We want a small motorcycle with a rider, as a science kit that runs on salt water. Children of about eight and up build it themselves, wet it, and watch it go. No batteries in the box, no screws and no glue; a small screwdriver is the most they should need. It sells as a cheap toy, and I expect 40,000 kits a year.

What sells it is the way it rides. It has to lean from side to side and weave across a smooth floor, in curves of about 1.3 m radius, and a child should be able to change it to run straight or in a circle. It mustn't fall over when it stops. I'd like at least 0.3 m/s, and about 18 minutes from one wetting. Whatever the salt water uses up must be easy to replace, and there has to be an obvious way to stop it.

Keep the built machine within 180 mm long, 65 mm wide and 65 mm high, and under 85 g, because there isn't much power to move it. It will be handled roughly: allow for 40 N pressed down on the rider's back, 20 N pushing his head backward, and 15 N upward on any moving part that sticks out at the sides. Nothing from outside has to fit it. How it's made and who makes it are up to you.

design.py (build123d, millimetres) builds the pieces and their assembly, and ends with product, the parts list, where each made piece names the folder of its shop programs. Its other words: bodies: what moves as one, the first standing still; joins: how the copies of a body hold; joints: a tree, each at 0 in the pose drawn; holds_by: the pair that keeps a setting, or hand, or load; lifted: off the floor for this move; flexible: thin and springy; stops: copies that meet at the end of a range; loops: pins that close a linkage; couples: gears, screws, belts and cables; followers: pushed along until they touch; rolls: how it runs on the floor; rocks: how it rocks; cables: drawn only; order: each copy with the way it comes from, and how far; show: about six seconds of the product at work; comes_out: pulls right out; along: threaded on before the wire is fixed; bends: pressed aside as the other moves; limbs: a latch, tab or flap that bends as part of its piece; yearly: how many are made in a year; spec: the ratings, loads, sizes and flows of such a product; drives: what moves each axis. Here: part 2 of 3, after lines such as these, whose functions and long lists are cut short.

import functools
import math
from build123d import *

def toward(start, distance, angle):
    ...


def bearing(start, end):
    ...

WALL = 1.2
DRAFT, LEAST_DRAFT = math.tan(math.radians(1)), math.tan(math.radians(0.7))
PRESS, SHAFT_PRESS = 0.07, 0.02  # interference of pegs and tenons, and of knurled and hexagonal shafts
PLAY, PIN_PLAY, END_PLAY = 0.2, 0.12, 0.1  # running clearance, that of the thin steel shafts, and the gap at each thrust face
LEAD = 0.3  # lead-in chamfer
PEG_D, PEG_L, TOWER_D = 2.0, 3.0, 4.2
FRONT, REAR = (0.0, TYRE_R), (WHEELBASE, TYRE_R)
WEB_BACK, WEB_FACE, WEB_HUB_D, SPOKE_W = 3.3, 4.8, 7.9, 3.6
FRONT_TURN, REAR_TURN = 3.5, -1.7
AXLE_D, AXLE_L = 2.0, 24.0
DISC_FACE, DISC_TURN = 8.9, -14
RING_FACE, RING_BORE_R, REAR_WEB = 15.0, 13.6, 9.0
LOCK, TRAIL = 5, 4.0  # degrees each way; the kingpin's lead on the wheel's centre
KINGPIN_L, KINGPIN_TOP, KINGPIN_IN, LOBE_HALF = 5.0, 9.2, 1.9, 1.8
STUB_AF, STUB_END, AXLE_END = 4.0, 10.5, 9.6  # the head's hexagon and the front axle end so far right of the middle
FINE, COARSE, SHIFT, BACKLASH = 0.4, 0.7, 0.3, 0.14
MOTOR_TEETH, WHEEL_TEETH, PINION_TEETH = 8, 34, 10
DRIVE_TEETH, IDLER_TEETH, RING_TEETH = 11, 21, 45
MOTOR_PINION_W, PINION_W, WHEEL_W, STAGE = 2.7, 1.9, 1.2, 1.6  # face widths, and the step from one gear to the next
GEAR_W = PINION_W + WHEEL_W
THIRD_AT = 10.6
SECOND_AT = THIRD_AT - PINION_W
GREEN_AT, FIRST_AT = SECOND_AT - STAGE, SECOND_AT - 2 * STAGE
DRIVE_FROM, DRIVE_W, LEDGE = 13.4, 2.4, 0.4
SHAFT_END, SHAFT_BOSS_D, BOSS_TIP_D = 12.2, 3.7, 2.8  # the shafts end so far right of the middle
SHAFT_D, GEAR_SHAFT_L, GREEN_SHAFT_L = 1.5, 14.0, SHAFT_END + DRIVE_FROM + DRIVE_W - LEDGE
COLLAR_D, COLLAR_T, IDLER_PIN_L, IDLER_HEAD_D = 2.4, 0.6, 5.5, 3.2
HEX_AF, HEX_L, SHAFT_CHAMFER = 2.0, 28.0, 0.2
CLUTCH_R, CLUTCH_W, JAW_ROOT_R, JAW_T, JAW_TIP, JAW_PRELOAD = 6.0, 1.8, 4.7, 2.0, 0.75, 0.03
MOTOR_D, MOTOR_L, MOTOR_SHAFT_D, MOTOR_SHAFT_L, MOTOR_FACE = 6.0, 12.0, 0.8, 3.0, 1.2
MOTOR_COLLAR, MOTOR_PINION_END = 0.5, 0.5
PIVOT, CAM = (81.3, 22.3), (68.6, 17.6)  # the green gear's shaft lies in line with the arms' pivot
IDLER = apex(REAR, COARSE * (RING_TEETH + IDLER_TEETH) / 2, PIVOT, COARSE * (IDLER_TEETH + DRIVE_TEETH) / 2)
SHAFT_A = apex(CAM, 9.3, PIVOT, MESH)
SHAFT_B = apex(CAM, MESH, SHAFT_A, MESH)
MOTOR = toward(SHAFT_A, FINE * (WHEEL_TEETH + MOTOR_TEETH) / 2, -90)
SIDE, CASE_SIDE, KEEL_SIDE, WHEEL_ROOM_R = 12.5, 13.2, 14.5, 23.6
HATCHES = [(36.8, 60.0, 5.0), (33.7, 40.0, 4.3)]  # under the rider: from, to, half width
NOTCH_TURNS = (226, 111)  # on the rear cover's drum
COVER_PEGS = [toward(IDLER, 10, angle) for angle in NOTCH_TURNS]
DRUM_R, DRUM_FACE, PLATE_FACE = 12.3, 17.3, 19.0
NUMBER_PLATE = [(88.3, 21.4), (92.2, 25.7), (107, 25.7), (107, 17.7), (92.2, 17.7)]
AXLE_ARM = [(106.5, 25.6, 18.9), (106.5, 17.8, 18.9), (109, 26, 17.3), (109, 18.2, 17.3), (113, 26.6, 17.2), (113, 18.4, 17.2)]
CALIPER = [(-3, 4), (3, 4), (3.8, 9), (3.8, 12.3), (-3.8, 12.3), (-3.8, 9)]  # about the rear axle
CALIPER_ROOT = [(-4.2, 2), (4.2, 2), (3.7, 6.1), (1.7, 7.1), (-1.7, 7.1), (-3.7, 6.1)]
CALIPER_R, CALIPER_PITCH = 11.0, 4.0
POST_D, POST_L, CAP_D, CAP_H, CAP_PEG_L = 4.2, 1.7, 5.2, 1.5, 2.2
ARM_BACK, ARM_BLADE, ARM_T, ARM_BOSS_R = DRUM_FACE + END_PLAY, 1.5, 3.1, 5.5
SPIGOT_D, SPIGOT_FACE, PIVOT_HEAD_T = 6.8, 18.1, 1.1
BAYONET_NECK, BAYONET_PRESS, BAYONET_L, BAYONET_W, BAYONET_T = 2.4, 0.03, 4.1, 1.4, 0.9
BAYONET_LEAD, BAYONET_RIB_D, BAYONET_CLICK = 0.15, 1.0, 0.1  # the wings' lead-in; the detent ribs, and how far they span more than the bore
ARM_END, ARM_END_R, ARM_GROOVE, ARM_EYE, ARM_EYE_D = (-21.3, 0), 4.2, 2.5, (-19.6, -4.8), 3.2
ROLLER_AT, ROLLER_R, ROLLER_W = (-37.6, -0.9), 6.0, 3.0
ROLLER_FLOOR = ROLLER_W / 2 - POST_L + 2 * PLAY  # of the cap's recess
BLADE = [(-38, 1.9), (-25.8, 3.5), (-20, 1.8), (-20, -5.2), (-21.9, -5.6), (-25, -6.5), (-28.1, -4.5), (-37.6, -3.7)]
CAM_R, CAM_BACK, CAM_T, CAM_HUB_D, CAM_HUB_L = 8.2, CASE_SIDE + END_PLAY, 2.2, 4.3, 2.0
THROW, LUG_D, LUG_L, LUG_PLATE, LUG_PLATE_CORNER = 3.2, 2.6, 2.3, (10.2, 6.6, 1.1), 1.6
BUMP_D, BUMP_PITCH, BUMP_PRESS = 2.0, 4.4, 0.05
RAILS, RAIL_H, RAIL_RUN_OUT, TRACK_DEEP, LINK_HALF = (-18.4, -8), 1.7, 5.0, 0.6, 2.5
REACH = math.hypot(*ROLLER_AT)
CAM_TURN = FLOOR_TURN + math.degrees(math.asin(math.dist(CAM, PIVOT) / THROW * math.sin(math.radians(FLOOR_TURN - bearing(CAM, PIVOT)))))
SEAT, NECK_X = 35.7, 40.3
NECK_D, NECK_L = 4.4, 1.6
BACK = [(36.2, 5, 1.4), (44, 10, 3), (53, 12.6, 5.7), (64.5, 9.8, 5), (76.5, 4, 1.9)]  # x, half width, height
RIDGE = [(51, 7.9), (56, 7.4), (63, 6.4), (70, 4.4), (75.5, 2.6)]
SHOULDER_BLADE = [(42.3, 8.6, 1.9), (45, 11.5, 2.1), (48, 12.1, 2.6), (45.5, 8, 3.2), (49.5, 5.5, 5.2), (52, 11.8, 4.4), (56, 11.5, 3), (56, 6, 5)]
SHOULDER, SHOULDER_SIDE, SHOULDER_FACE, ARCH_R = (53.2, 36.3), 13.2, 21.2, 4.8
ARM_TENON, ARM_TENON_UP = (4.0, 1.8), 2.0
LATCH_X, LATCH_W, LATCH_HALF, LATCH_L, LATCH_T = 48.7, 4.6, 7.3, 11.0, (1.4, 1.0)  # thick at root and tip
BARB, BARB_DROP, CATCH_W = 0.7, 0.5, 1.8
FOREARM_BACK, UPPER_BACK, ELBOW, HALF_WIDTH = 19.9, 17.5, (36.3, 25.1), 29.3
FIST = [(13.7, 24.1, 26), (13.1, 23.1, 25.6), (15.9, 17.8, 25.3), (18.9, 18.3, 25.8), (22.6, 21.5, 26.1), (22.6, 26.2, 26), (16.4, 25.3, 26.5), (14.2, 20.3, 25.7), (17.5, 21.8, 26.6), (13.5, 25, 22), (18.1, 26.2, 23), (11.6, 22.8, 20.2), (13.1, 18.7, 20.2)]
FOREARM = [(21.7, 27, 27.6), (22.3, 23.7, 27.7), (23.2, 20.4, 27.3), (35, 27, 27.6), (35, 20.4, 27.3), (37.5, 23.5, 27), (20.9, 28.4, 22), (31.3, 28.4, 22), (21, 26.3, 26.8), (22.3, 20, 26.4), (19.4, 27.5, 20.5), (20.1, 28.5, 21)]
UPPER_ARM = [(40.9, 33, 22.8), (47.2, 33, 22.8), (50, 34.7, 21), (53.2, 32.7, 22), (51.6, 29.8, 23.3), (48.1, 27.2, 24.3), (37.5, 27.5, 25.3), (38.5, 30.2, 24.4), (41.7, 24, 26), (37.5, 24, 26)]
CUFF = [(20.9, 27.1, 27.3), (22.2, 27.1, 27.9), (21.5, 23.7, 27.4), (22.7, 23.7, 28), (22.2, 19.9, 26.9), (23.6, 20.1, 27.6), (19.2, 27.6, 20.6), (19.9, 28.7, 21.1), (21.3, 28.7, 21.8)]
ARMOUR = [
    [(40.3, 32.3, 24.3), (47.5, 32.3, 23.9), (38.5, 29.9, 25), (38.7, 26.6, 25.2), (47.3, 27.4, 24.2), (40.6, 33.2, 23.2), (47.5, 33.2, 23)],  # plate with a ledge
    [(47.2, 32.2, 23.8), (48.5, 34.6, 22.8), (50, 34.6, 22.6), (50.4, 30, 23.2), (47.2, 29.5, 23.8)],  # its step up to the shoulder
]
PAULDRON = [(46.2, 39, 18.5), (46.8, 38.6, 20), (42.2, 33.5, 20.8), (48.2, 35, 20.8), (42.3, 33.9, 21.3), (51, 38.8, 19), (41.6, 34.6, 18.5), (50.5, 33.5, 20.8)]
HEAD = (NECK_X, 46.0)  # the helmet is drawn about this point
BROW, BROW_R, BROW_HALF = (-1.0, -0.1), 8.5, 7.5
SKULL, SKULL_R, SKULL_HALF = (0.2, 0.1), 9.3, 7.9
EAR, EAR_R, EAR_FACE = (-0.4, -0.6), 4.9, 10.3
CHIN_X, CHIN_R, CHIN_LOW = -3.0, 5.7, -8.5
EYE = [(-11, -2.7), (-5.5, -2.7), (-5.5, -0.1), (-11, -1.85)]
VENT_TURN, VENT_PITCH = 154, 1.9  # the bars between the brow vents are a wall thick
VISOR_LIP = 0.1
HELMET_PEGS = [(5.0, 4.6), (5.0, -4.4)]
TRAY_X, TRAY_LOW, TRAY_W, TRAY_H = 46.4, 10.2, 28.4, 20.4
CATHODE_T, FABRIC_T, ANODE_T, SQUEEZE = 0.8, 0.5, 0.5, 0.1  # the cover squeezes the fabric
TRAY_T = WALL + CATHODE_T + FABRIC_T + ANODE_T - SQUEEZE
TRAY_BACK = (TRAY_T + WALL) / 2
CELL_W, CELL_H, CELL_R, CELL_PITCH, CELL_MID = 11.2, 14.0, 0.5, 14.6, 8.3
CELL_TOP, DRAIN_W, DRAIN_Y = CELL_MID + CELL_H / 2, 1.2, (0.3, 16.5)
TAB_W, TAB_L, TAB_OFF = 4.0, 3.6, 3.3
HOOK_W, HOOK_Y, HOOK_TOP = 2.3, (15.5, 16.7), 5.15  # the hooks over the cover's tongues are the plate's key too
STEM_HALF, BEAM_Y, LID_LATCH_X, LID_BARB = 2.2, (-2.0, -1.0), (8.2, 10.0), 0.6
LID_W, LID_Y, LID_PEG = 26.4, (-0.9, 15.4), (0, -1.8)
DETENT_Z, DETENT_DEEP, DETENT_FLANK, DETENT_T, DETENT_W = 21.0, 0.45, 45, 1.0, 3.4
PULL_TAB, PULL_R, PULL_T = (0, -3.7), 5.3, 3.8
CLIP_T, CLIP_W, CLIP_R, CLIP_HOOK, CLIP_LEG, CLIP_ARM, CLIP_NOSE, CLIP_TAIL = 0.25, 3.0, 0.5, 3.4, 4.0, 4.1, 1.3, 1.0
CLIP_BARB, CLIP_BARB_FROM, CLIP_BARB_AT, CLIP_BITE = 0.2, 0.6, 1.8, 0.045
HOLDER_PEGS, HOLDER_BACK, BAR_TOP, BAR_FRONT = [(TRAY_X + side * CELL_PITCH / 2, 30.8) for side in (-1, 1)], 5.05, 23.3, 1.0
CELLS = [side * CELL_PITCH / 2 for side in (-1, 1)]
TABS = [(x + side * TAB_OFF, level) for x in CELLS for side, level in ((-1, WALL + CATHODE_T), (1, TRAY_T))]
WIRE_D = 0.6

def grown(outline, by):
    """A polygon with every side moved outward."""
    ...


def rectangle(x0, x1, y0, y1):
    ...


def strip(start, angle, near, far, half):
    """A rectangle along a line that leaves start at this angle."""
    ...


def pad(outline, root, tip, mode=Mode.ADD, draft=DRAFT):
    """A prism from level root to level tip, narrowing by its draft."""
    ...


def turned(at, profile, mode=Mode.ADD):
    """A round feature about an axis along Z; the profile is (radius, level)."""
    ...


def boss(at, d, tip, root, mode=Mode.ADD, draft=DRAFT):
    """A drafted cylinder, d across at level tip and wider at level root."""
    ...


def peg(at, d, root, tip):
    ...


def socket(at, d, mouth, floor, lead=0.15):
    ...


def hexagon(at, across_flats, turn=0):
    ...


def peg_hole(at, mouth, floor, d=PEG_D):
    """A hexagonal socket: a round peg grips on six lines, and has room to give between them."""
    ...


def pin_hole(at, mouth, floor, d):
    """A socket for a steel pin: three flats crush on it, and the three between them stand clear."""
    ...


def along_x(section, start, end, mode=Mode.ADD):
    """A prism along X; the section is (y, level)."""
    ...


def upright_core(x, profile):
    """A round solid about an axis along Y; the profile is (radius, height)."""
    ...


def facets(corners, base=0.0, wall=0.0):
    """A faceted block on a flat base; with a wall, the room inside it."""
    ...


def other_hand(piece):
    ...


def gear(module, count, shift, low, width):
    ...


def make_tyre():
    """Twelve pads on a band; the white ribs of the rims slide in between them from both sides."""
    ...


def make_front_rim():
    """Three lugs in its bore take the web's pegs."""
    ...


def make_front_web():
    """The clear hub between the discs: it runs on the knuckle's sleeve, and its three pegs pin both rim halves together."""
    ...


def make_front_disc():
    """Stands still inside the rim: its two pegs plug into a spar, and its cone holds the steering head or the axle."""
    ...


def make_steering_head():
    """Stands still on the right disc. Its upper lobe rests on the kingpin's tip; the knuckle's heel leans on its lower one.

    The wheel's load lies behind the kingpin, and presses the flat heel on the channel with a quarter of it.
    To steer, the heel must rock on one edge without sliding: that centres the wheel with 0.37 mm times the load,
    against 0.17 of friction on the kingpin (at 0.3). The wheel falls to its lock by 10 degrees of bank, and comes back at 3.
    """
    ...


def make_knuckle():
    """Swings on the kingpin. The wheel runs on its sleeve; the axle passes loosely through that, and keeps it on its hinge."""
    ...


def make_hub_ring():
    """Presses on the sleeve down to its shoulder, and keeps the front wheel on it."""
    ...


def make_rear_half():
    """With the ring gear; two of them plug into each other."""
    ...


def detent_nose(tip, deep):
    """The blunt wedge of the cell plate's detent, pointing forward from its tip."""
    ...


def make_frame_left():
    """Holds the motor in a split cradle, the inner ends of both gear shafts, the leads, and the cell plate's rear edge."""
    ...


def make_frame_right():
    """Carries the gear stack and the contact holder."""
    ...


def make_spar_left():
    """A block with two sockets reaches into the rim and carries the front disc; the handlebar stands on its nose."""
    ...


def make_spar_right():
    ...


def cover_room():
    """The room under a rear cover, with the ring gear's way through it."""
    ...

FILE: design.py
@functools.cache
def make_cover_left():
    """Round cover over the idler, with the swing arm's spigot and the arm that holds the rear axle."""
    x, z = REAR
    with BuildPart() as cover:
        boss(IDLER, 2 * DRUM_R, DRUM_FACE, CASE_SIDE, draft=0.08)
        boss(PIVOT, 11.7, DRUM_FACE, CASE_SIDE)
        peg(PIVOT, 13.2, CASE_SIDE, CASE_SIDE + 0.9)  # collar
        pad(grown(NUMBER_PLATE, 0.1), CASE_SIDE, PLATE_FACE)
        add(facets(AXLE_ARM, CASE_SIDE))
        boss(IDLER, 7.7, PLATE_FACE, 17)
        boss(REAR, 10.4, 17.4, CASE_SIDE)
        for side in (-1, 1):  # dummy brake calipers
            pad([(x + u, z + side * v) for u, v in CALIPER], CASE_SIDE, 14.2)
            pad([(x + u, z + side * v) for u, v in CALIPER[2:]], CASE_SIDE, 11.2)
            pad([(x + u, z + side * v) for u, v in CALIPER_ROOT], CASE_SIDE, 16, draft=0.12)
            for u in (-1, 1):
                peg((x + u * CALIPER_PITCH / 2, z + side * CALIPER_R), 2.4, 14, 15.5)
        add(cover_room(), mode=Mode.SUBTRACT)
        pad(strip(PIVOT, bearing(PIVOT, CAM), 5, 9, 5.5), DRUM_FACE, CASE_SIDE, Mode.SUBTRACT)  # flat that lets the cam by
        for angle in NOTCH_TURNS:
            pad(strip(IDLER, angle, DRUM_R - 1.1, DRUM_R + 1, 1.3), DRUM_FACE, CASE_SIDE + WALL, Mode.SUBTRACT)
        boss(IDLER, 5.6, DRUM_FACE + 0.2, PLATE_FACE, Mode.SUBTRACT)
        turned(IDLER, [(0, 17), (2, 17), (1.9, 19.6), (1.4, 20.3), (0, 20.3)])
        with Locations(Location((*IDLER, 20.3), (0, 0, -55))):
            Box(5, 1.0, 1.4, mode=Mode.SUBTRACT)
        pin_hole(IDLER, DRUM_FACE - WALL, DRIVE_FROM - END_PLAY + IDLER_PIN_L, AXLE_D)
        turned(REAR, [(0, PLATE_FACE), (3.9, PLATE_FACE), (3.6, 15.6), (1.3, 15.6), (1.2, 16.2), (0.6, 16.6), (0, 16.6)], Mode.SUBTRACT)
        boss(REAR, 4.4, REAR_WEB + 0.5, CASE_SIDE)
        pin_hole(REAR, REAR_WEB + 0.5, AXLE_L / 2 + 0.1, AXLE_D)
        peg(PIVOT, SPIGOT_D, DRUM_FACE, SPIGOT_FACE)
        socket(PIVOT, BAYONET_NECK, SPIGOT_FACE, DRUM_FACE - WALL)
        with BuildSketch(Plane((*PIVOT, DRUM_FACE - WALL))):  # keyhole of the pivot cap
            Circle((BAYONET_L + PLAY) / 2)
            Rectangle(BAYONET_W + PLAY, 2 * BAYONET_L, mode=Mode.INTERSECT)
        extrude(amount=SPIGOT_FACE, mode=Mode.SUBTRACT)
        for at in COVER_PEGS:
            peg(at, PEG_D + PRESS, CASE_SIDE, CASE_SIDE - PEG_L)
    return cover.part


def make_cover_right():
    return other_hand(make_cover_left())


# Swing arms
def arm_ways():
    """Sunk into an arm's inner face: the spigot's bore, the lug's track, and the lug's two places outside the rails for running in a circle."""
    beside = -math.sqrt(math.dist(CAM, PIVOT) ** 2 - (LINK_HALF + LUG_D / 2) ** 2)
    with BuildPart() as ways:
        boss((0, 0), SPIGOT_D + PLAY, SPIGOT_FACE - ARM_BACK + 0.15, 0)
        pad(rectangle(*RAILS, -(LUG_D + PLAY) / 2, (LUG_D + PLAY) / 2), 0, TRACK_DEEP, draft=0)
        for side in (-1, 1):
            pad(rectangle(beside - LUG_D / 2 - 0.4, beside + LUG_D / 2 + 0.4, side * LINK_HALF, side * (LINK_HALF + LUG_D + 0.6)), 0, TRACK_DEEP, draft=0)
    return ways.part


@functools.cache
def make_swing_arm_left():
    """Drawn about its pivot, inner face on Z = 0. The cam's lug runs between the two rails on that face."""
    x = ARM_END[0]
    with BuildPart() as arm:
        with BuildSketch():  # blade
            Polygon(*BLADE[::-1], align=None)
            with Locations(ROLLER_AT):
                Circle(2.9)
        extrude(amount=ARM_BLADE)
        with BuildSketch():  # low bars beside the link
            Polygon((-13, 2), (-3, 2), (-3, 4.7), (-11.8, 4.7), align=None)
            Polygon((-15, -2), (-15, -4.9), (-7, -4.9), (-6.4, -2), align=None)
            with Locations((-7.6, 3.2), (-11, -3.2)):
                Rectangle(5.4, 1.0, mode=Mode.SUBTRACT)
        extrude(amount=2)
        with BuildSketch():  # link
            Circle(ARM_BOSS_R)
            with Locations(ARM_END):
                Circle(ARM_END_R)
            Polygon((x, -ARM_END_R), (-14.4, -4.4), (-13.8, -LINK_HALF), (0, -LINK_HALF), (0, LINK_HALF), (-16.2, LINK_HALF), (-17.8, ARM_END_R), (x, ARM_END_R), align=None)
        extrude(amount=ARM_T)
        chamfer(arm.faces().sort_by(Axis.Z)[-1].edges(), LEAD)
        boss(ARM_EYE, ARM_EYE_D + 1.2, ARM_T - 0.8, ARM_T, Mode.SUBTRACT, 0.1)  # the eye stands proud in a gap
        peg(ARM_EYE, ARM_EYE_D, 0, ARM_T + 0.3)
        boss(ARM_EYE, 1.2, ARM_T - 0.9, ARM_T + 0.3, Mode.SUBTRACT)
        with BuildSketch(Plane.XY.offset(ARM_T)):  # long groove
            with Locations(ARM_END):
                Circle(ARM_GROOVE / 2)
                Rectangle(17.4, ARM_GROOVE, align=(Align.MIN, Align.CENTER))
        extrude(amount=TRACK_DEEP + 1 - ARM_T, mode=Mode.SUBTRACT)
        with BuildSketch(Plane.XY.offset(ARM_T)):  # grooves round its end
            with Locations(ARM_END):
                Circle(3.15)
                Circle(2.25, mode=Mode.SUBTRACT)
                Rectangle(8, 8, align=(Align.MIN, Align.CENTER), mode=Mode.SUBTRACT)
                Rectangle(8, 0.9, mode=Mode.SUBTRACT)
            Polygon((x, 2.25), (-17.4, 2.25), (-18.3, 3.15), (x, 3.15), align=None)
            with Locations((-16, -2.9)):
                SlotOverall(2.6, 1.0)
            with Locations(ARM_EYE):
                Circle(ARM_EYE_D / 2 + 1.4, mode=Mode.SUBTRACT)
            with Locations((4.8, -2.7)):  # timing marks
                SlotOverall(2.4, 1.0, rotation=-10)
            Polygon((2.7, 2.3), (4.5, 1.8), (2.9, 3.4), align=None)
        extrude(amount=-1, mode=Mode.SUBTRACT)
        socket((0, 0), POST_D + PLAY, ARM_T - PIVOT_HEAD_T - END_PLAY, 0)
        boss((0, 0), CAP_D + 0.5, ARM_T - PIVOT_HEAD_T - END_PLAY, ARM_T, Mode.SUBTRACT)
        add(arm_ways(), mode=Mode.SUBTRACT)
        for side in (-1, 1):
            pad(rectangle(*RAILS, side * (LUG_D + PLAY) / 2, side * LINK_HALF), 0, -RAIL_H, draft=0)
        with BuildSketch(Plane.XZ):  # ties the rails' ends together, and runs out into the blade
            Polygon((RAILS[0] - RAIL_RUN_OUT, 0), (RAILS[0] - WALL, -RAIL_H), (RAILS[0], -RAIL_H), (RAILS[0], 0), align=None)
        extrude(amount=LINK_HALF, both=True)
        pad([(-31.4, 2.7), (-25.8, 3.45), (-23.8, 2.85), (-24.1, 1.8), (-25.9, 2.3), (-31.2, 1.6)], 0, -2.9)  # stiffening flange
        peg(ROLLER_AT, 4.6, ARM_BLADE, ARM_BLADE + 0.6)
        peg(ROLLER_AT, POST_D, 0, -POST_L)
        peg_hole(ROLLER_AT, -POST_L, CAP_PEG_L - POST_L + 0.1)
        boss(ROLLER_AT, 2.2, ARM_BLADE + 0.1, ARM_BLADE + 0.6, Mode.SUBTRACT, 0.8)  # dimple
    return arm.part


def make_swing_arm_right():
    return other_hand(make_swing_arm_left())


def cap_head(low, thick):
    with BuildSketch(Plane.XY.offset(low)) as outline:
        Circle(CAP_D / 2)
        with PolarLocations(CAP_D / 2, 4):
            Rectangle(1.0, 1.0, mode=Mode.SUBTRACT)
    extrude(outline.sketch, thick)
    boss((0, 0), 1.4, low + thick - 0.7, low + thick, Mode.SUBTRACT, 0.4)


def make_cap():
    """Presses into an arm's post and keeps the roller on it."""
    with BuildPart() as cap:
        cap_head(0, CAP_H)
        peg((0, 0), PEG_D + PRESS, 0, -CAP_PEG_L)
    return cap.part


def make_pivot_cap():
    """Keeps an arm on its spigot. A quarter turn with a small screwdriver frees it, when the path is to be changed."""
    top, end = ARM_BACK + ARM_T - SPIGOT_FACE, DRUM_FACE - WALL - SPIGOT_FACE
    flank = [(BAYONET_W / 2, end), (BAYONET_W / 2, end + BAYONET_T - BAYONET_LEAD), (BAYONET_W / 2 - BAYONET_LEAD, end + BAYONET_T)]
    with BuildPart() as cap:
        cap_head(top - PIVOT_HEAD_T, PIVOT_HEAD_T)
        peg((0, 0), POST_D, top - PIVOT_HEAD_T, 0)
        peg((0, 0), BAYONET_NECK + BAYONET_PRESS, 0, end)
        with BuildPart():  # wings, with a lead-in on both edges
            along_x(flank + [(-y, z) for y, z in flank[::-1]], -BAYONET_L, BAYONET_L)
            Cylinder(BAYONET_L / 2, 2 * ARM_T, mode=Mode.INTERSECT)
        for side in (-1, 1):  # ribs that click into the keyhole's slot when it is shut
            peg((0, side * (BAYONET_NECK + BAYONET_CLICK - BAYONET_RIB_D) / 2), BAYONET_RIB_D, 0, end + BAYONET_T)
        pad(rectangle(-0.4, 0.4, -1.6, 1.6), top, top - 0.7, Mode.SUBTRACT)
    return cap.part


def make_roller():
    with BuildPart() as roller:
        Cylinder(ROLLER_R, ROLLER_W)
        fillet(roller.edges().filter_by(GeomType.CIRCLE), ROLLER_W / 2 - 0.1)
        socket((0, 0), POST_D + PLAY, ROLLER_W / 2, -ROLLER_W / 2)
        boss((0, 0), CAP_D + 0.5, ROLLER_FLOOR, -ROLLER_W / 2, Mode.SUBTRACT)
        turned((0, 0), [(3.1, ROLLER_W / 2), (3.4, ROLLER_W / 2 - 0.3), (3.7, ROLLER_W / 2)], Mode.SUBTRACT)
    return roller.part


def make_cam():
    """Its hub runs in the frame and keys on the hexagonal shaft, up to a ledge; the pocket of the lug plate lies toward +X."""
    length, width, depth = LUG_PLATE
    with BuildPart() as cam:
        turned((0, 0), [(0, 0), (CAM_R, 0), (CAM_R, CAM_T - 0.6), (CAM_R - 0.6, CAM_T), (6.8, CAM_T), (6.4, CAM_T - 0.9), (5.3, CAM_T - 0.9), (4.9, CAM_T), (0, CAM_T)])
        peg((0, 0), CAM_HUB_D, 0, -CAM_HUB_L)
        with BuildSketch():  # the ring groove stops short of the pocket
            Circle(CAM_R - 1)
            Rectangle(CAM_R, width + 2 * WALL, align=(Align.MIN, Align.CENTER), mode=Mode.INTERSECT)
        extrude(amount=CAM_T)
        with BuildSketch(Plane.XY.offset(CAM_T)) as pocket:
            with Locations((THROW / 2, 0)):
                Rectangle(length + PLAY, width + PLAY)
            chamfer(pocket.vertices(), LUG_PLATE_CORNER)
            with Locations((THROW / 2 - length / 2, 0)):  # notch for a finger nail
                Rectangle(5, 4.4)
        extrude(amount=-depth, mode=Mode.SUBTRACT)
        peg_hole((0, 0), -CAM_HUB_L, HEX_L / 2 - CAM_BACK, HEX_AF - SHAFT_PRESS)
        boss((0, 0), 1.2, 0, CAM_T, Mode.SUBTRACT)
    return cam.part


def make_lug_plate():
    """Sets the path. As drawn its lug is a crank, and the machine weaves; turned end for end, the lug stands on the cam's axis.

    With both lugs so, between the rails, the machine runs straight. With one arm hung under its lug
    and the other laid over it, the machine stays banked and circles, to the left or to the right.
    """
    length, width, depth = LUG_PLATE
    with BuildPart() as plate:
        with BuildSketch() as outline:
            Rectangle(length, width)
            chamfer(outline.vertices(), LUG_PLATE_CORNER)
        extrude(amount=depth)
        chamfer(plate.edges().group_by(Axis.Z)[0], 0.5)  # a nail gets under this lip
        for x, y in rectangle(-1, 1, -1, 1):  # four bumps hold it lightly, until the arm shuts it in
            peg((x * BUMP_PITCH / 2, y * (width + PLAY + BUMP_PRESS - BUMP_D) / 2), BUMP_D, depth, 0.1)
        turned((THROW / 2, 0), [(0, depth), (LUG_D / 2, depth), (LUG_D / 2, depth + LUG_L - 0.2), (LUG_D / 2 - 0.2, depth + LUG_L), (0, depth + LUG_L)])
    return plate.part


# Gears and shafts
def compound_gear(bore):
    with BuildPart() as pair:
        gear(FINE, PINION_TEETH, SHIFT, 0, PINION_W)
        gear(FINE, WHEEL_TEETH, -SHIFT, PINION_W, WHEEL_W)
        socket((0, 0), bore, GEAR_W, 0)
    return pair.part


def make_orange_gear():
    return compound_gear(SHAFT_D + PIN_PLAY)


def make_green_gear():
    return compound_gear(SHAFT_D - SHAFT_PRESS)


def make_blue_gear():
    """The cams' slip clutch: three spring jaws lie on flats of the hexagon, and click round it at 10 N mm.

    That is ten times what a bank takes, and a third of what a tooth bears; a forced arm turns the shaft and keeps its timing.
    """
    back, flat = WHEEL_W - CLUTCH_W, HEX_AF / 2 - JAW_PRELOAD
    with BuildPart() as wheel:
        gear(FINE, WHEEL_TEETH, -SHIFT, 0, WHEEL_W)
        boss((0, 0), 2 * CLUTCH_R, back, 0)
        with BuildSketch(Plane.XY.offset(back)) as window:
            Circle(JAW_ROOT_R)
            with PolarLocations(0, 3), Locations((JAW_TIP, flat)):
                Rectangle(CLUTCH_R, JAW_T, align=(Align.MAX, Align.MIN), mode=Mode.SUBTRACT)
            fillet([v for v in window.vertices() if math.hypot(v.X, v.Y) > JAW_ROOT_R - 0.01], 0.4)
        extrude(amount=CLUTCH_W, mode=Mode.SUBTRACT)
        boss((0, 0), 2 * flat - 0.1, back + LEAD + 0.05, back, Mode.SUBTRACT, 1)
    return wheel.part


def make_motor_pinion():
    """Its blind bore stops on the end of the motor's shaft."""
    top = MOTOR_PINION_W + MOTOR_COLLAR
    with BuildPart() as pinion:
        gear(FINE, MOTOR_TEETH, SHIFT, 0, MOTOR_PINION_W)
        boss((0, 0), 2.9, top, MOTOR_PINION_W)
        pin_hole((0, 0), top, MOTOR_PINION_END, MOTOR_SHAFT_D)
    return pinion.part


def make_drive_pinion():
    with BuildPart() as pinion:
        gear(COARSE, DRIVE_TEETH, 0, 0, DRIVE_W)
        socket((0, 0), SHAFT_D - SHAFT_PRESS, 0, DRIVE_W - LEDGE)  # the ledge stops on the shaft's end
        boss((0, 0), 0.8, DRIVE_W - LEDGE, DRIVE_W, Mode.SUBTRACT)
    return pinion.part


def make_idler():
    with BuildPart() as idler:
        gear(COARSE, IDLER_TEETH, 0, 0, DRIVE_W)
        turned((0, 0), [(2.2, DRIVE_W), (2.3, WALL), (5.1, WALL), (5.2, DRIVE_W)], Mode.SUBTRACT)
        socket((0, 0), AXLE_D + PLAY, DRIVE_W, 0)
    return idler.part


def wire_shaft(d, length):
    with BuildPart() as shaft:
        Cylinder(d / 2, length, align=(Align.CENTER, Align.CENTER, Align.MIN))
        chamfer(shaft.edges().filter_by(GeomType.CIRCLE), SHAFT_CHAMFER)
    return shaft.part


def make_axle():
    return wire_shaft(AXLE_D, AXLE_L)


def make_gear_shaft():
    return wire_shaft(SHAFT_D, GEAR_SHAFT_L)


def collared(d, length, collar_d, at):
    """The profile of a headed pin with chamfered ends, whose collar begins at this height."""
    r, c = d / 2, SHAFT_CHAMFER
    below = [(r - c, 0), (r, c), (r, at)] if at else []
    return [(0, 0), *below, (collar_d / 2, at), (collar_d / 2, at + COLLAR_T), (r, at + COLLAR_T), (r, length - c), (r - c, length), (0, length)]


GREEN_SHAFT = collared(SHAFT_D, GREEN_SHAFT_L, COLLAR_D, SHAFT_END - GREEN_AT + GEAR_W)
IDLER_PIN = collared(AXLE_D, COLLAR_T + IDLER_PIN_L, IDLER_HEAD_D, 0)


def make_green_shaft():
    """The green gear is pressed up to its collar."""
    with BuildPart() as shaft:
        turned((0, 0), GREEN_SHAFT)
    return shaft.part


def make_idler_pin():
    """Its head keeps the idler in the cover."""
    with BuildPart() as pin:
        turned((0, 0), IDLER_PIN)
    return pin.part


def make_kingpin():
    return wire_shaft(SHAFT_D, KINGPIN_L)


HEX_END_R, HEX_CORNER_R = HEX_AF / 2 - SHAFT_CHAMFER, HEX_AF / math.sqrt(3) + 0.05
HEX_POINT = HEX_CORNER_R - HEX_END_R
HEX_BLANK = [(0, 0), (HEX_END_R, 0), (HEX_CORNER_R, HEX_POINT), (HEX_CORNER_R, HEX_L - HEX_POINT), (HEX_END_R, HEX_L), (0, HEX_L)]


def make_hex_shaft():
    """Pointed at both ends."""
    with BuildPart() as shaft:
        turned((0, 0), HEX_BLANK)
        pad(hexagon((0, 0), HEX_AF), 0, HEX_L, Mode.INTERSECT, 0)
    return shaft.part


def make_motor_can():
    """Front face on Z = 0, shaft toward -Z; the leads leave the sunken cap at the other end."""
    with BuildPart() as can:
        Cylinder(MOTOR_D / 2, MOTOR_L, align=(Align.CENTER, Align.CENTER, Align.MIN))
        fillet(can.edges().group_by(Axis.Z)[0], 0.4)
        Cylinder(1.1, 0.3)
        with Locations((0, 0, MOTOR_L)):
            Cylinder(MOTOR_D / 2 - 0.5, 0.8, mode=Mode.SUBTRACT)
        Cylinder(MOTOR_SHAFT_D / 2 + 0.03, 2 * (MOTOR_L - 2.9), mode=Mode.SUBTRACT)
    return can.part


def make_motor_shaft():
    with BuildPart() as shaft:
        peg((0, 0), MOTOR_SHAFT_D, MOTOR_L - 3, -MOTOR_SHAFT_L)
    return shaft.part


# Cell plate
def hook_windows():
    """Through the tray under each hook."""
    with BuildPart() as windows:
        for x in CELLS:
            pad(rectangle(x - HOOK_W / 2 - 0.15, x + HOOK_W / 2 + 0.15, CELL_TOP - 0.2, HOOK_Y[1]), 0, TRAY_T + WALL, draft=LEAST_DRAFT)
    return windows.part


def make_cell_tray():
    """Two pockets with air slots under the cathodes, and a seat for each tab. An open slot parts their brine.

    The cover's tongues go under two hooks, and two latches on spring beams shut it; a thumb on its tab opens it again.
    """
    face, (outer, inner) = TRAY_T + WALL, BEAM_Y
    with BuildPart() as tray:
        with BuildSketch() as outline:
            Rectangle(TRAY_W, TRAY_H, align=(Align.CENTER, Align.MIN))
            chamfer(outline.vertices().group_by(Axis.Y)[-1], 1.0)
            with Locations(LID_PEG):
                RectangleRounded(2 * STEM_HALF, 4.6, 0.5)
            with Locations((0, outer)):
                Rectangle(2 * LID_LATCH_X[1], inner - outer, align=(Align.CENTER, Align.MIN))
            Polygon(*detent_nose((TRAY_W / 2 - DETENT_DEEP - 0.05, DETENT_Z - TRAY_LOW), 1), align=None, mode=Mode.SUBTRACT)
        extrude(amount=TRAY_T)
        along_x([(TRAY_H - 0.8, 0), (TRAY_H, 0), (TRAY_H, 0.5)], -TRAY_W, TRAY_W, Mode.SUBTRACT)  # lead-in
        for x in CELLS:
            pad(rectangle(x - CELL_W / 2, x + CELL_W / 2, CELL_TOP - CELL_H, CELL_TOP), TRAY_T, WALL, Mode.SUBTRACT, 0)
            pad(rectangle(x - TAB_OFF - TAB_W / 2 - 0.1, x - TAB_OFF + TAB_W / 2 + 0.1, CELL_TOP, TRAY_H), TRAY_T, WALL + CATHODE_T, Mode.SUBTRACT, 0)
            with BuildSketch(Plane.XY):
                with Locations((x, CELL_MID)), GridLocations(0, 3.2, 1, 4):
                    SlotOverall(CELL_W - 3, 1.6)
            extrude(amount=WALL, mode=Mode.SUBTRACT)
        for (x, level), thick in zip(TABS, (CATHODE_T, ANODE_T) * 2):
            left, right = x - TAB_W / 2 - 0.1, x + TAB_W / 2 + 0.1
            pad(rectangle(left, right, CELL_TOP, CELL_TOP + TAB_L + 0.1), level, level - thick, Mode.SUBTRACT, 0)
            along_x([(TRAY_H, level - 0.9), (TRAY_H, level), (TRAY_H - 1.3, level)], left, right, Mode.SUBTRACT)  # ramp that lifts the clip
        hook = [(HOOK_Y[0], TRAY_T), (TRAY_H, TRAY_T), (TRAY_H - 0.05, HOOK_TOP - 0.4), (TRAY_H - 0.7, HOOK_TOP), (HOOK_Y[0] + LEAD, HOOK_TOP), (HOOK_Y[0], HOOK_TOP - LEAD)]
        latch = [(outer, TRAY_T), (inner, TRAY_T), (inner + 0.03, face - 0.05), (inner + LID_BARB, face + 0.35), (inner + LID_BARB, face + 0.5), (inner - 0.2, face + 1.6), (outer + 0.05, face + 1.6)]
        posts = [(hook, x - HOOK_W / 2, x + HOOK_W / 2) for x in CELLS] + [(latch, *sorted(side * u for u in LID_LATCH_X)) for side in (-1, 1)]
        for section, start, end in posts:
            with BuildPart():
                along_x(section, start, end)
                pad(rectangle(start, end, -TRAY_H, 2 * TRAY_H), TRAY_T, face + 2, Mode.INTERSECT)
        add(hook_windows(), mode=Mode.SUBTRACT)
        pad(rectangle(-DRAIN_W / 2, DRAIN_W / 2, *DRAIN_Y), TRAY_T, 0, Mode.SUBTRACT, 0)
        pad(rectangle(-STEM_HALF, STEM_HALF, -5, DRAIN_Y[0]), TRAY_T, TRAY_T - 0.6, Mode.SUBTRACT, 0)  # no film creeps under the cover's bridge
        socket(LID_PEG, PEG_D + PLAY, TRAY_T - 0.6, 0, LEAD)
    return tray.part


def make_cell_cover():
    """A leaf over each cell. Its round finger tab hangs under the belly; a loose peg takes the pull into the tray."""
    gap = (CELL_PITCH - CELL_W) / 2
    with BuildPart() as cover:
        turned(PULL_TAB, [(PULL_R, 0), (PULL_R - 0.1, PULL_T - 0.8), (PULL_R - 0.8, PULL_T), (PULL_R - 1.8, PULL_T), (PULL_R - 2.4, PULL_T - 0.5), (0, PULL_T - 0.5),
                          (0, PULL_T - 0.5 - WALL), (PULL_R - WALL - 0.1, PULL_T - 0.5 - WALL), (PULL_R - WALL, 0)])
        pad(rectangle(-PULL_R, PULL_R, 0, PULL_R), PULL_T, WALL, Mode.SUBTRACT)
        pad(rectangle(-3.6, 3.6, -3, 0), 0, PULL_T - 0.6)
        with BuildSketch():
            with Locations((0, LID_Y[0])):
                RectangleRounded(LID_W, LID_Y[1] - LID_Y[0], 1, align=(Align.CENTER, Align.MIN))
            with Locations(*[(x, HOOK_Y[1] - PLAY) for x in CELLS]):  # tongues
                RectangleRounded(HOOK_W - PLAY, 3, 0.4, align=(Align.CENTER, Align.MAX))
            with Locations(*[(x, CELL_MID) for x in CELLS]), GridLocations(0, 3.8, 1, 3):
                SlotOverall(CELL_W - 3, 1.4, mode=Mode.SUBTRACT)  # let the hydrogen out
        extrude(amount=WALL)
        pad(rectangle(-gap, gap, DRAIN_Y[0], TRAY_H), WALL, 0, Mode.SUBTRACT, 0)
        peg(LID_PEG, PEG_D, 0, -2.2)
    return cover.part


def electrode(thickness, margin, tab):
    with BuildPart() as sheet:
        with BuildSketch():
            RectangleRounded(CELL_W - 2 * margin, CELL_H - 2 * margin, CELL_R)
            with Locations((tab * TAB_OFF, CELL_H / 2 + TAB_L / 2 - 1)):
                RectangleRounded(TAB_W, TAB_L + 2, CELL_R)
        extrude(amount=thickness)
    return sheet.part


def make_cathode():
    return electrode(CATHODE_T, 0.1, -1)


def make_anode():
    return electrode(ANODE_T, 0.5, 1)


def make_separator():
    with BuildPart() as fabric:
        with BuildSketch():
            RectangleRounded(CELL_W, CELL_H, CELL_R)
        extrude(amount=FABRIC_T)
    return fabric.part


# A clip's middle line from the tip of its hook: (straight length, then a bend in degrees).
CLIP_PATH = [(CLIP_HOOK, 90), (CLIP_LEG, 90), (CLIP_ARM, 45), (CLIP_NOSE, -90), (CLIP_TAIL, 0)]


def make_clip():
    """The plug on a lead's end. Its barbed hook lies on Z = 0 from X = 0; the leg stops on the holder, and the spring arm ends in a rounded nose."""
    with BuildPart() as clip:
        with BuildSketch(Plane.XZ):
            with BuildLine():
                at, way = Vector(0, CLIP_T / 2), Vector(1, 0)
                for length, bend in CLIP_PATH:
                    at = Line(at, at + way * length) @ 1
                    if bend:
                        arc = JernArc(at, way, CLIP_R + CLIP_T / 2, bend)
                        at, way = arc @ 1, arc % 1
            trace(line_width=CLIP_T)
        extrude(amount=CLIP_W / 2, both=True)
        for side in (-1, 1):
            pad([(CLIP_BARB_FROM, side * CLIP_W / 2), (CLIP_BARB_AT, side * CLIP_W / 2), (CLIP_BARB_AT, side * (CLIP_W / 2 + CLIP_BARB))], 0, CLIP_T, draft=0)
    return clip.part


CLIP_MID_R = CLIP_R + CLIP_T / 2
CLIP_SPAN = CLIP_LEG + 2 * CLIP_MID_R + CLIP_T  # over hook and arm
CLIP_NOSE_Z = CLIP_SPAN - CLIP_T - 2 * CLIP_MID_R * (1 - math.sqrt(0.5)) - CLIP_NOSE * math.sqrt(0.5)
CLIP_TIP_Y = BAR_TOP - CLIP_R - CLIP_HOOK


def clip_slots(top=BAR_TOP + 1):
    """Four blind slots from above, across the clips' load; each is wider in the middle, and has a lead-in."""
    grip, floor, middle = CLIP_W / 2 + CLIP_BARB - CLIP_BITE, CLIP_TIP_Y - PLAY, (TRAY_T + WALL + CATHODE_T + CLIP_T) / 2 - CLIP_NOSE_Z
    with BuildPart() as slots:
        for x, level in TABS:
            low, high = level - CLIP_NOSE_Z, level - CLIP_NOSE_Z + CLIP_T
            along_x([(floor, low), (BAR_TOP - LEAD, low), (BAR_TOP, low - LEAD), (top, low - LEAD), (top, high + CLIP_R), (BAR_TOP, high + CLIP_R), (BAR_TOP - CLIP_R, high), (floor, high)], x - grip, x + grip)
            pad(rectangle(x - 1, x + 1, floor, top), middle - 0.6, middle + 0.6, draft=0)
    return slots.part

def make_contact_holder():
    """Drawn in the tray's coordinates: a bar over the tray's top edge, and an apron that backs the tray against the clips."""
    back, half, low, face = TRAY_BACK - HOLDER_BACK, TRAY_W / 2 - 0.6, TRAY_H - 5, -0.05
    with BuildPart() as holder:
        pad(rectangle(-half, half, low, BAR_TOP), back, face, draft=0)
        pad(rectangle(-half, half, TRAY_H, BAR_TOP), face, BAR_FRONT, draft=0)
        along_x([(low, face - 1.2), (low + 1.8, face), (low, face)], -half, half, Mode.SUBTRACT)  # lead-in
        add(clip_slots(), mode=Mode.SUBTRACT)
        for x, z in HOLDER_PEGS:
            peg((x - TRAY_X, z - TRAY_LOW), PEG_D + PRESS, back, back - PEG_L)
    return holder.part


# Rider
def back_body(wall=0.0):
    """The crouching back, lofted through arcs on a low skirt; with a wall, the room under it."""
    sections = []
    for x, half, high in BACK:
        half, high, low = half - 1.5 * wall, high - wall, -1 - wall
        skirt = 1.0 - wall
        left, right = (x, -half, skirt), (x, half, skirt)
        sections.append(Wire([Edge.make_three_point_arc(left, (x, 0, high), right), *Wire.make_polygon([right, (x, half + 0.15, low), (x, -half - 0.15, low), left], close=False).edges()]))
    return Solid.make_loft(sections)


@functools.cache
def shoulder_core():
    """The socket of the right arm's tenon."""
    with BuildPart() as core:
        with Locations((SHOULDER[0], SHOULDER_SIDE, ARM_TENON_UP)):
            Box(ARM_TENON[0], 3.0, ARM_TENON[1], align=(Align.CENTER, Align.MAX, Align.CENTER))
    return core.part


@functools.cache
def back_room():
    """The room under the rider, with the wires' way out at its tail."""
    with BuildPart() as room:
        add(back_body(WALL))
        pad(rectangle(47.5, 72, -11, 11), -3, 7, Mode.INTERSECT)
        for side in (-1, 1):  # roots of the snap legs
            pad(rectangle(LATCH_X - LATCH_W / 2 - 0.1, LATCH_X + LATCH_W / 2 + 0.1, side * (LATCH_HALF - LATCH_T[0] - 0.2), side * (LATCH_HALF + BARB + 0.05)), 7, 0, Mode.SUBTRACT)
        pad(rectangle(66, 79, -1.3, 1.3), -1, 0.8)
    return room.part


def make_rider_back():
    """Drawn upright on its seat, Z = 0; two legs snap under catches in the frame, and a pull takes him off again."""
    x, rise = SHOULDER[0], SHOULDER[1] - SEAT
    with BuildPart() as back:
        add(back_body())
        split(bisect_by=Plane.XY)
        with BuildPart():  # ridge along the spine
            with BuildSketch(Plane.XZ):
                with BuildLine():
                    Spline(RIDGE)
                    Polyline(RIDGE[-1], (RIDGE[-1][0], 0.5), (47.5, 0.5), (47.5, 3.4), RIDGE[0])
                make_face()
            extrude(amount=4, both=True)
            pad([(45, -3.9), (78, -2.6), (78, 2.6), (45, 3.9)], 0, 8.2, Mode.INTERSECT, 0.15)
        with BuildSketch(Plane.XZ.offset(SHOULDER_SIDE), Plane.XZ.offset(-10)):  # arches over the shoulders
            with BuildLine():
                ThreePointArc((x - ARCH_R, rise), (x, rise + ARCH_R), (x + ARCH_R, rise))
                Polyline((x + ARCH_R, rise), (x + ARCH_R + 0.1, 0), (x - ARCH_R - 0.1, 0), (x - ARCH_R, rise))
            make_face()
        extrude(amount=SHOULDER_SIDE - 10, dir=(0, 1, 0))
        for side in (-1, 1):
            add(facets([(u, side * v, w) for u, v, w in SHOULDER_BLADE]))
        add(back_room(), mode=Mode.SUBTRACT)
        start, _, half = HATCHES[1]
        pad(rectangle(start + PLAY, BACK[0][0] + 0.5, PLAY - half, half - PLAY), 0, 1.0)  # tongue over the front clip
        with BuildPart():  # tapered snap legs, bent 1 %: 30 degrees on, 55 degrees off
            tip = -LATCH_L - 2.3
            leg = [(-LATCH_T[0], 0), (-LATCH_T[1], tip), (-0.15, tip), (BARB, -LATCH_L - BARB_DROP - 0.3), (BARB, -LATCH_L - BARB_DROP), (0, -LATCH_L), (0, 0)]
            with BuildSketch(Plane.YZ.offset(LATCH_X)):
                for side in (-1, 1):
                    Polygon(*[(side * (LATCH_HALF + y), z) for y, z in leg[::side]], align=None)
            extrude(amount=LATCH_W, both=True)
            pad(rectangle(LATCH_X - LATCH_W / 2, LATCH_X + LATCH_W / 2, -10, 10), 0, tip, Mode.INTERSECT, LEAST_DRAFT)
        add([shoulder_core(), shoulder_core().mirror(Plane.XZ)], mode=Mode.SUBTRACT)
        with Locations((NECK_X + SKULL[0], 0, HEAD[1] + SKULL[1] - SEAT)):  # seat of the helmet
            Sphere(SKULL_R + 0.25, rotation=(90, 0, 0), mode=Mode.SUBTRACT)
        boss((NECK_X, 0), NECK_D + 2.6, -NECK_L, 0)
        pad(rectangle(NECK_X - 0.9, NECK_X + 0.9, 0.05 - HATCHES[0][2], HATCHES[0][2] - 0.05), 0, -WALL, draft=0.1)  # centres him in the hatch
        peg_hole((NECK_X, 0), 3, -NECK_L, NECK_D)
    return back.part


@functools.cache
def make_rider_arm_left():
    """Hollow from the inner side; its tenon presses into the rider's back."""
    x, z = SHOULDER[0], SEAT + ARM_TENON_UP
    with BuildPart() as arm:
        for corners, base in ((FIST, FOREARM_BACK), (FOREARM, FOREARM_BACK), (CUFF, FOREARM_BACK), (UPPER_ARM, UPPER_BACK), (PAULDRON, UPPER_BACK)):
            add(facets(corners, base))
        add([facets(corners, UPPER_BACK) for corners in ARMOUR])
        pad([(41.7, 34.6), (42.4, 33.8), (50.4, 33.8), (50.8, 38.6), (46.1, 38.7)], UPPER_BACK, SHOULDER_SIDE + 0.2, draft=0.05)  # inner end of the pauldron
        pad(rectangle(17.6, 21, 25.1, 26.2), FOREARM_BACK, 15.5, draft=LEAST_DRAFT)  # fingers and palm lean on the grip, and spare the tenon
        pad(rectangle(19.6, 21, 22.6, 25.6), FOREARM_BACK, 17.6)
        with BuildPart(mode=Mode.SUBTRACT):
            add([facets(FOREARM, FOREARM_BACK, WALL), facets(UPPER_ARM, UPPER_BACK, WALL)])
            boss(ELBOW, 5.7, UPPER_BACK, HALF_WIDTH, Mode.SUBTRACT)
        pad([(14, 20.3), (16, 19.4), (19.5, 21.1), (19.5, 24.5), (14.6, 23.6)], FOREARM_BACK, 24.2, Mode.SUBTRACT)
        pad([(44.2, 35.1), (48.4, 35.1), (48.4, 37.4), (46.7, 37.4)], SHOULDER_SIDE + 0.2, 19, Mode.SUBTRACT)
        turned(SHOULDER, [(0, SHOULDER_SIDE), (3.75, SHOULDER_SIDE), (3.85, UPPER_BACK), (3.7, 19.7), (3.3, 19.9), (3.25, SHOULDER_FACE - 0.3), (3, SHOULDER_FACE), (0, SHOULDER_FACE)])
        boss(SHOULDER, 4.8, SHOULDER_SIDE + 1.5, 23, Mode.SUBTRACT)
        turned(ELBOW, [(0, UPPER_BACK), (2.8, UPPER_BACK), (2.6, HALF_WIDTH - 0.6), (2.1, HALF_WIDTH), (0, HALF_WIDTH)])
        boss(ELBOW, 2.8, 24.8, UPPER_BACK, Mode.SUBTRACT)
        turned(ELBOW, [(0, 26), (1.2, 26), (1.25, HALF_WIDTH - 0.4), (1.6, HALF_WIDTH), (0, HALF_WIDTH)], Mode.SUBTRACT)
        tenon = grown(rectangle(x - ARM_TENON[0] / 2, x + ARM_TENON[0] / 2, z - ARM_TENON[1] / 2, z + ARM_TENON[1] / 2), PRESS / 2)
        pad(tenon, SHOULDER_SIDE, SHOULDER_SIDE - 2.5, draft=0)
        pad(tenon, SHOULDER_SIDE - 2.5, SHOULDER_SIDE - 2.8, draft=1)
    return arm.part


def make_rider_arm_right():
    return other_hand(make_rider_arm_left())


def dome(at, radius, half):
    """Half a flattened ball on Z = 0."""
    with BuildPart() as ball:
        with BuildSketch(Plane.XZ):
            Ellipse(radius, half)
            Rectangle(radius, half, align=Align.MIN, mode=Mode.INTERSECT)
        revolve(axis=Axis.Z)
    return Pos(at) * Rot(0, 0, -75) * ball.part


def jaw(profile, join=Polyline):
    """Half a round shape about the chin's upright axis; the profile is (radius, height)."""
    points = [(CHIN_X + r, y) for r, y in profile]
    with BuildSketch(mode=Mode.PRIVATE) as section:
        with BuildLine():
            join(*points)
            Polyline(points[-1], (CHIN_X, points[-1][1]), (CHIN_X, points[0][1]), points[0])
        make_face()
    return Solid.revolve(section.face(), 180, Axis((CHIN_X, 0, 0), (0, -1, 0)))


FACE_CUT = [(-12, -2.15), (-4.4, 0.2), (-3.9, -3), (-2, -11), (-12, -11)]


@functools.cache
def helmet_room():
    with BuildPart() as room:
        add(dome(BROW, BROW_R - WALL, BROW_HALF - WALL))
        pad([(-12, -2.7), (-4.4, -2.7), (-3.2, -1.5), (-2.7, -3), (-0.8, -11), (-12, -11)], 9, 0, Mode.SUBTRACT)
        with BuildPart():
            add(dome(SKULL, SKULL_R - WALL, SKULL_HALF - WALL))
            pad(rectangle(2.6, 12, -12, 12), 0, 9, Mode.INTERSECT)
        add(jaw([(CHIN_R - WALL, -1.5), (CHIN_R - WALL, -4.6), (3.2, CHIN_LOW + 1.3)]))
    return room.part


@functools.cache
def brow_vents():
    """Three slots in an oval gap of the crest."""
    with BuildPart() as vents:
        with BuildSketch(Plane((*toward(BROW, 6, VENT_TURN), 0), (0, 0, 1), (*toward((0, 0), 1, VENT_TURN), 0))):
            Ellipse(2.2, 3.5)
        extrude(amount=4)
        add(dome(BROW, BROW_R, BROW_HALF), mode=Mode.SUBTRACT)
        split(bisect_by=Plane.XY)
        for k, half in enumerate((1.7, 1.95, 1.6)):
            low = 0.9 + k * VENT_PITCH
            pad(rectangle(-11, -4, low, low + 0.85), 0, half)
    return vents.part


@functools.cache
def helmet_shell():
    with BuildPart() as skull:
        add(dome(SKULL, SKULL_R, SKULL_HALF))
        pad([(-12, 12), (1.6, 12), (-0.2, 6), (0, -4), (0.8, -12), (-12, -12)], 9, 0, Mode.SUBTRACT)
    with BuildPart() as crest:
        add(dome(BROW, BROW_R + 0.3, BROW_HALF + 0.3))
        pad([(-12, -1.2), (2, 1), (2, 12), (-12, 12)], 0, 2.9, Mode.INTERSECT)
    with BuildPart() as room:
        add(helmet_room())
        for at in HELMET_PEGS:
            boss(at, TOWER_D - 0.2, 0, 8, Mode.SUBTRACT)
    with BuildPart() as shell:
        add(dome(BROW, BROW_R, BROW_HALF))
        pad(FACE_CUT, 9, 0, Mode.SUBTRACT)
        add([skull.part, crest.part])
        with BuildSketch(Plane.XY.offset(2.6)):  # rib along the crown
            SlotArc(Edge.make_three_point_arc(*[toward(BROW, 7.1, a) for a in (140, 115, 88)]), 0.9)
        extrude(amount=2.7)
        add(jaw([(CHIN_R - 0.2, -2.6), (CHIN_R, -3.8), (CHIN_R - 0.1, -5.2), (5, -7), (4, CHIN_LOW)], Spline))
        turned(EAR, [(0, 4), (EAR_R + 0.1, 4), (EAR_R, 7.8), (EAR_R - 0.3, 8.1), (0, 8.1)])
        with BuildPart() as cup:
            boss(EAR, 2 * EAR_R - 1, EAR_FACE, 7.5)
            fillet(cup.edges().sort_by(Axis.Z)[-1], 1.9)
        add(room.part, mode=Mode.SUBTRACT)
        boss(EAR, 5.4, 8, 5, Mode.SUBTRACT)
        add(brow_vents(), mode=Mode.SUBTRACT)
        pad(EYE, 8, 0, Mode.SUBTRACT, LEAST_DRAFT)
        pad([(EAR[0] + u, EAR[1] + v) for u, v in ((-1.6, 0.9), (-0.4, -2.3), (3.2, -1.2), (3.3, 1), (2, 3.1))], EAR_FACE, EAR_FACE - 1.1, Mode.SUBTRACT, 0.3)
        pad([(EAR[0] + u, EAR[1] + v) for u, v in ((-0.8, 0.7), (0, -1.4), (2, -0.8), (2.2, 0.6), (1.4, 1.9))], EAR_FACE - 1.1, EAR_FACE - 0.6, draft=0.4)  # pad in the recess
    return shell.part


def neck(d):
    low, high = SEAT - NECK_L - HEAD[1], CHIN_LOW + 0.4
    return upright_core(0, [(0, low), (d / 2 - LEAD, low), (d / 2, low + LEAD), (d / 2, high), (0, high)])


def make_helmet_left():
    with BuildPart() as half:
        add(helmet_shell())
        for at in HELMET_PEGS:
            peg(at, PEG_D + PRESS, 0, -2.4)
        add(neck(NECK_D + PRESS))
    return half.part


def make_helmet_right():
    with BuildPart() as half:
        add(helmet_shell())
        for at in HELMET_PEGS:
            peg_hole(at, 0, 2.6)
        add(neck(NECK_D), mode=Mode.SUBTRACT)
    return other_hand(half.part)


def make_visor():
    """Drawn about the chin's axis, Z up from the slit's lower edge; its lip hooks behind the chin."""
    with BuildPart() as visor:
        boss((0, 0), 2 * CHIN_R - 0.6, 3, VISOR_LIP)
        boss((0, 0), 2 * (CHIN_R - WALL) - 0.2, -1.2, VISOR_LIP)
        with BuildSketch(Plane.XZ):
            slit = grown([(x - CHIN_X, y - EYE[0][1]) for x, y in EYE], -0.12)
            Polygon((slit[0][0], -2), (slit[1][0], -2), slit[2], slit[3], align=None)
        extrude(amount=8, both=True, mode=Mode.INTERSECT)
    return visor.part


# Placing
UPRIGHT = Rot(90, 0, 0)
ACROSS = (0, -1, 0)


def point(at, out=0.0):
    return (at[0], -out, at[1])


def place(at=(0, 0), out=0.0, turn=0.0, flip=False):
    """A piece at a place in the side view, so far to the left; flipped, its Z points to the right."""
    return Pos(point(at, out)) * UPRIGHT * Rot(0, 0, turn) * Rot(180 * flip, 0, 0)


def meshed(at, count, mate_at, mate_count, mate_turn):
    """The angle at which a gear's teeth fall between those of its mate."""
    line = bearing(mate_at, at)
    return line + 180 + 180 / count - (mate_turn - line) * mate_count / count


def lug(side, cam_turn=CAM_TURN):
    return toward(CAM, side * THROW, cam_turn)


def arm_turn(side, cam_turn=CAM_TURN):
    return bearing(lug(side, cam_turn), PIVOT)


def roller_at(side, cam_turn=CAM_TURN):
    return toward(PIVOT, REACH, bearing((0, 0), ROLLER_AT) + arm_turn(side, cam_turn))


ROLLER_OUT = ARM_BACK - PLAY - ROLLER_W / 2
THIRD_TURN = meshed(SHAFT_B, PINION_TEETH, CAM, WHEEL_TEETH, CAM_TURN)
SECOND_TURN = meshed(SHAFT_A, PINION_TEETH, SHAFT_B, WHEEL_TEETH, THIRD_TURN)
GREEN_TURN = meshed(PIVOT, PINION_TEETH, SHAFT_A, WHEEL_TEETH, SECOND_TURN)
FIRST_TURN = meshed(SHAFT_A, PINION_TEETH, PIVOT, WHEEL_TEETH, GREEN_TURN)
MOTOR_TURN = meshed(MOTOR, MOTOR_TEETH, SHAFT_A, WHEEL_TEETH, FIRST_TURN)
IDLER_TURN = meshed(IDLER, IDLER_TEETH, REAR, RING_TEETH, REAR_TURN)
DRIVE_TURN = meshed(PIVOT, DRIVE_TEETH, IDLER, IDLER_TEETH, IDLER_TURN)
IN_TRAY = place((TRAY_X, TRAY_LOW), -TRAY_BACK)
ON_CAMS = [place(CAM, CAM_BACK, CAM_TURN), place(CAM, -CAM_BACK, CAM_TURN + 180, True)]

if __name__ == "__main__":
    tyre, front_rim, front_disc, rear_half = make_tyre(), make_front_rim(), make_front_disc(), make_rear_half()
    axle, gear_shaft, orange_gear, pivot_cap = make_axle(), make_gear_shaft(), make_orange_gear(), make_pivot_cap()
    cam, lug_plate, roller, cap, clip = make_cam(), make_lug_plate(), make_roller(), make_cap(), make_clip()
    cathode, separator, anode = make_cathode(), make_separator(), make_anode()
    assembly = Compound(children=[
        place() * make_frame_right(),  # Frame right-1
        place() * make_frame_left(),  # Frame left-1
        place() * make_spar_left(),  # Spar left-1
        place() * make_spar_right(),  # Spar right-1
        place() * make_cover_left(),  # Rear cover left-1
        place() * make_cover_right(),  # Rear cover right-1
        *[place(FRONT, 0, DISC_TURN, flip) * front_disc for flip in (False, True)],  # Front disc
        place(FRONT) * make_steering_head(),  # Steering head-1
        Pos(point(FRONT)) * Pos(-TRAIL, 0, KINGPIN_TOP - KINGPIN_L) * make_kingpin(),  # Kingpin-1
        place(FRONT) * make_knuckle(),  # Knuckle-1
        place(FRONT, WEB_FACE + END_PLAY) * make_hub_ring(),  # Hub ring-1
        *[place(FRONT, 0, FRONT_TURN, flip) * front_rim for flip in (False, True)],  # Front rim
        place(FRONT, 0, FRONT_TURN) * make_front_web(),  # Front web-1
        place(REAR, 0, REAR_TURN) * rear_half,  # Rear wheel half-1
        place(REAR, 0, REAR_TURN + 180, True) * rear_half,  # Rear wheel half-2
        *[place(at, 0, turn) * tyre for at, turn in ((FRONT, FRONT_TURN), (REAR, REAR_TURN))],  # Tyre
        *[place(at, -end) * axle for at, end in ((REAR, AXLE_L / 2), (FRONT, AXLE_END))],  # Axle
        *[place(at, -SHAFT_END) * gear_shaft for at in (SHAFT_A, SHAFT_B)],  # Gear shaft
        place(MOTOR, -MOTOR_FACE) * make_motor_can(),  # Motor can-1
        place(MOTOR, -MOTOR_FACE) * make_motor_shaft(),  # Motor shaft-1
        place(MOTOR, -MOTOR_FACE - MOTOR_SHAFT_L - MOTOR_PINION_END, MOTOR_TURN) * make_motor_pinion(),  # Yellow pinion-1
        place(SHAFT_A, -FIRST_AT, FIRST_TURN) * orange_gear,  # Orange gear-1
        place(PIVOT, -GREEN_AT, GREEN_TURN) * make_green_gear(),  # Green gear-1
        place(SHAFT_A, -SECOND_AT, SECOND_TURN) * orange_gear,  # Orange gear-2
        place(SHAFT_B, -THIRD_AT, THIRD_TURN) * orange_gear,  # Orange gear-3
        place(CAM, -THIRD_AT, CAM_TURN) * make_blue_gear(),  # Blue gear-1
        place(PIVOT, -SHAFT_END) * make_green_shaft(),  # Green shaft-1
        place(PIVOT, DRIVE_FROM, DRIVE_TURN) * make_drive_pinion(),  # Drive pinion-1
        place(IDLER, DRIVE_FROM, IDLER_TURN) * make_idler(),  # Idler-1
        place(IDLER, DRIVE_FROM - END_PLAY - COLLAR_T) * make_idler_pin(),  # Idler pin-1
        place(CAM, -HEX_L / 2, CAM_TURN) * make_hex_shaft(),  # Hex shaft-1
        *[on_cam * cam for on_cam in ON_CAMS],  # Cam
        *[on_cam * Pos(THROW / 2, 0, CAM_T - LUG_PLATE[2]) * lug_plate for on_cam in ON_CAMS],  # Lug plate
        place(PIVOT, ARM_BACK, arm_turn(1)) * make_swing_arm_left(),  # Swing arm left-1
        place(PIVOT, -ARM_BACK, arm_turn(-1)) * make_swing_arm_right(),  # Swing arm right-1
        *[place(roller_at(side), side * ROLLER_OUT, 0, side < 0) * roller for side in (1, -1)],  # Roller
        *[place(PIVOT, side * SPIGOT_FACE, 0, side < 0) * pivot_cap for side in (1, -1)],  # Pivot cap
        *[place(roller_at(side), side * (ARM_BACK - POST_L), 0, side > 0) * cap for side in (1, -1)],  # Cap
        IN_TRAY * make_cell_tray(),  # Cell tray-1
        *[IN_TRAY * Pos(x, CELL_MID, WALL) * cathode for x in CELLS],  # Air cathode
        *[IN_TRAY * Pos(x, CELL_MID, WALL + CATHODE_T - SQUEEZE / 2) * separator for x in CELLS],  # Separator
        *[IN_TRAY * Pos(x, CELL_MID, TRAY_T - ANODE_T) * anode for x in CELLS],  # Magnesium anode
        IN_TRAY * Pos(0, 0, TRAY_T) * make_cell_cover(),  # Cell cover-1
        IN_TRAY * make_contact_holder(),  # Contact holder-1
        *[IN_TRAY * Pos(x, CLIP_TIP_Y, level - CLIP_NOSE_Z) * Rot(0, 0, 90) * clip for x, level in TABS],  # Contact clip
        Pos(0, 0, SEAT) * make_rider_back(),  # Rider back-1
        place() * make_rider_arm_left(),  # Rider arm left-1
        place() * make_rider_arm_right(),  # Rider arm right-1
        place(HEAD) * make_helmet_left(),  # Helmet left-1
        place(HEAD) * make_helmet_right(),  # Helmet right-1
        Pos(HEAD[0] + CHIN_X, 0, HEAD[1] + EYE[0][1]) * make_visor(),  # Visor-1
    ])


def moulded(folder, material="ABS", finish="#e4e1df plastic"):
    return {"folder": folder, "material": material, "finish": finish}


def steel(folder):
    return {"folder": folder, "material": "cold-heading steel C10C", "finish": "nickel"}


def hinge(name, at, out=0.0, on="frame", **more):
    return {"name": name, "type": "hinge", "on": on, "moves": name, "at": point(at, out), "axis": ACROSS, **more}


def geared(follows, drive, ratio, *between):
    return {"follows": follows, "drive": drive, "ratio": ratio, "between": between}


def put(copies, way=None, travel=None, **more):
    return {"put": copies.split(", "), **({"from": way, "travel": travel} if way else {}), **more}


def wire(finish, *route):
    return {"d": WIRE_D, "finish": finish, "through": [["frame", at, way] for at, way in route]}
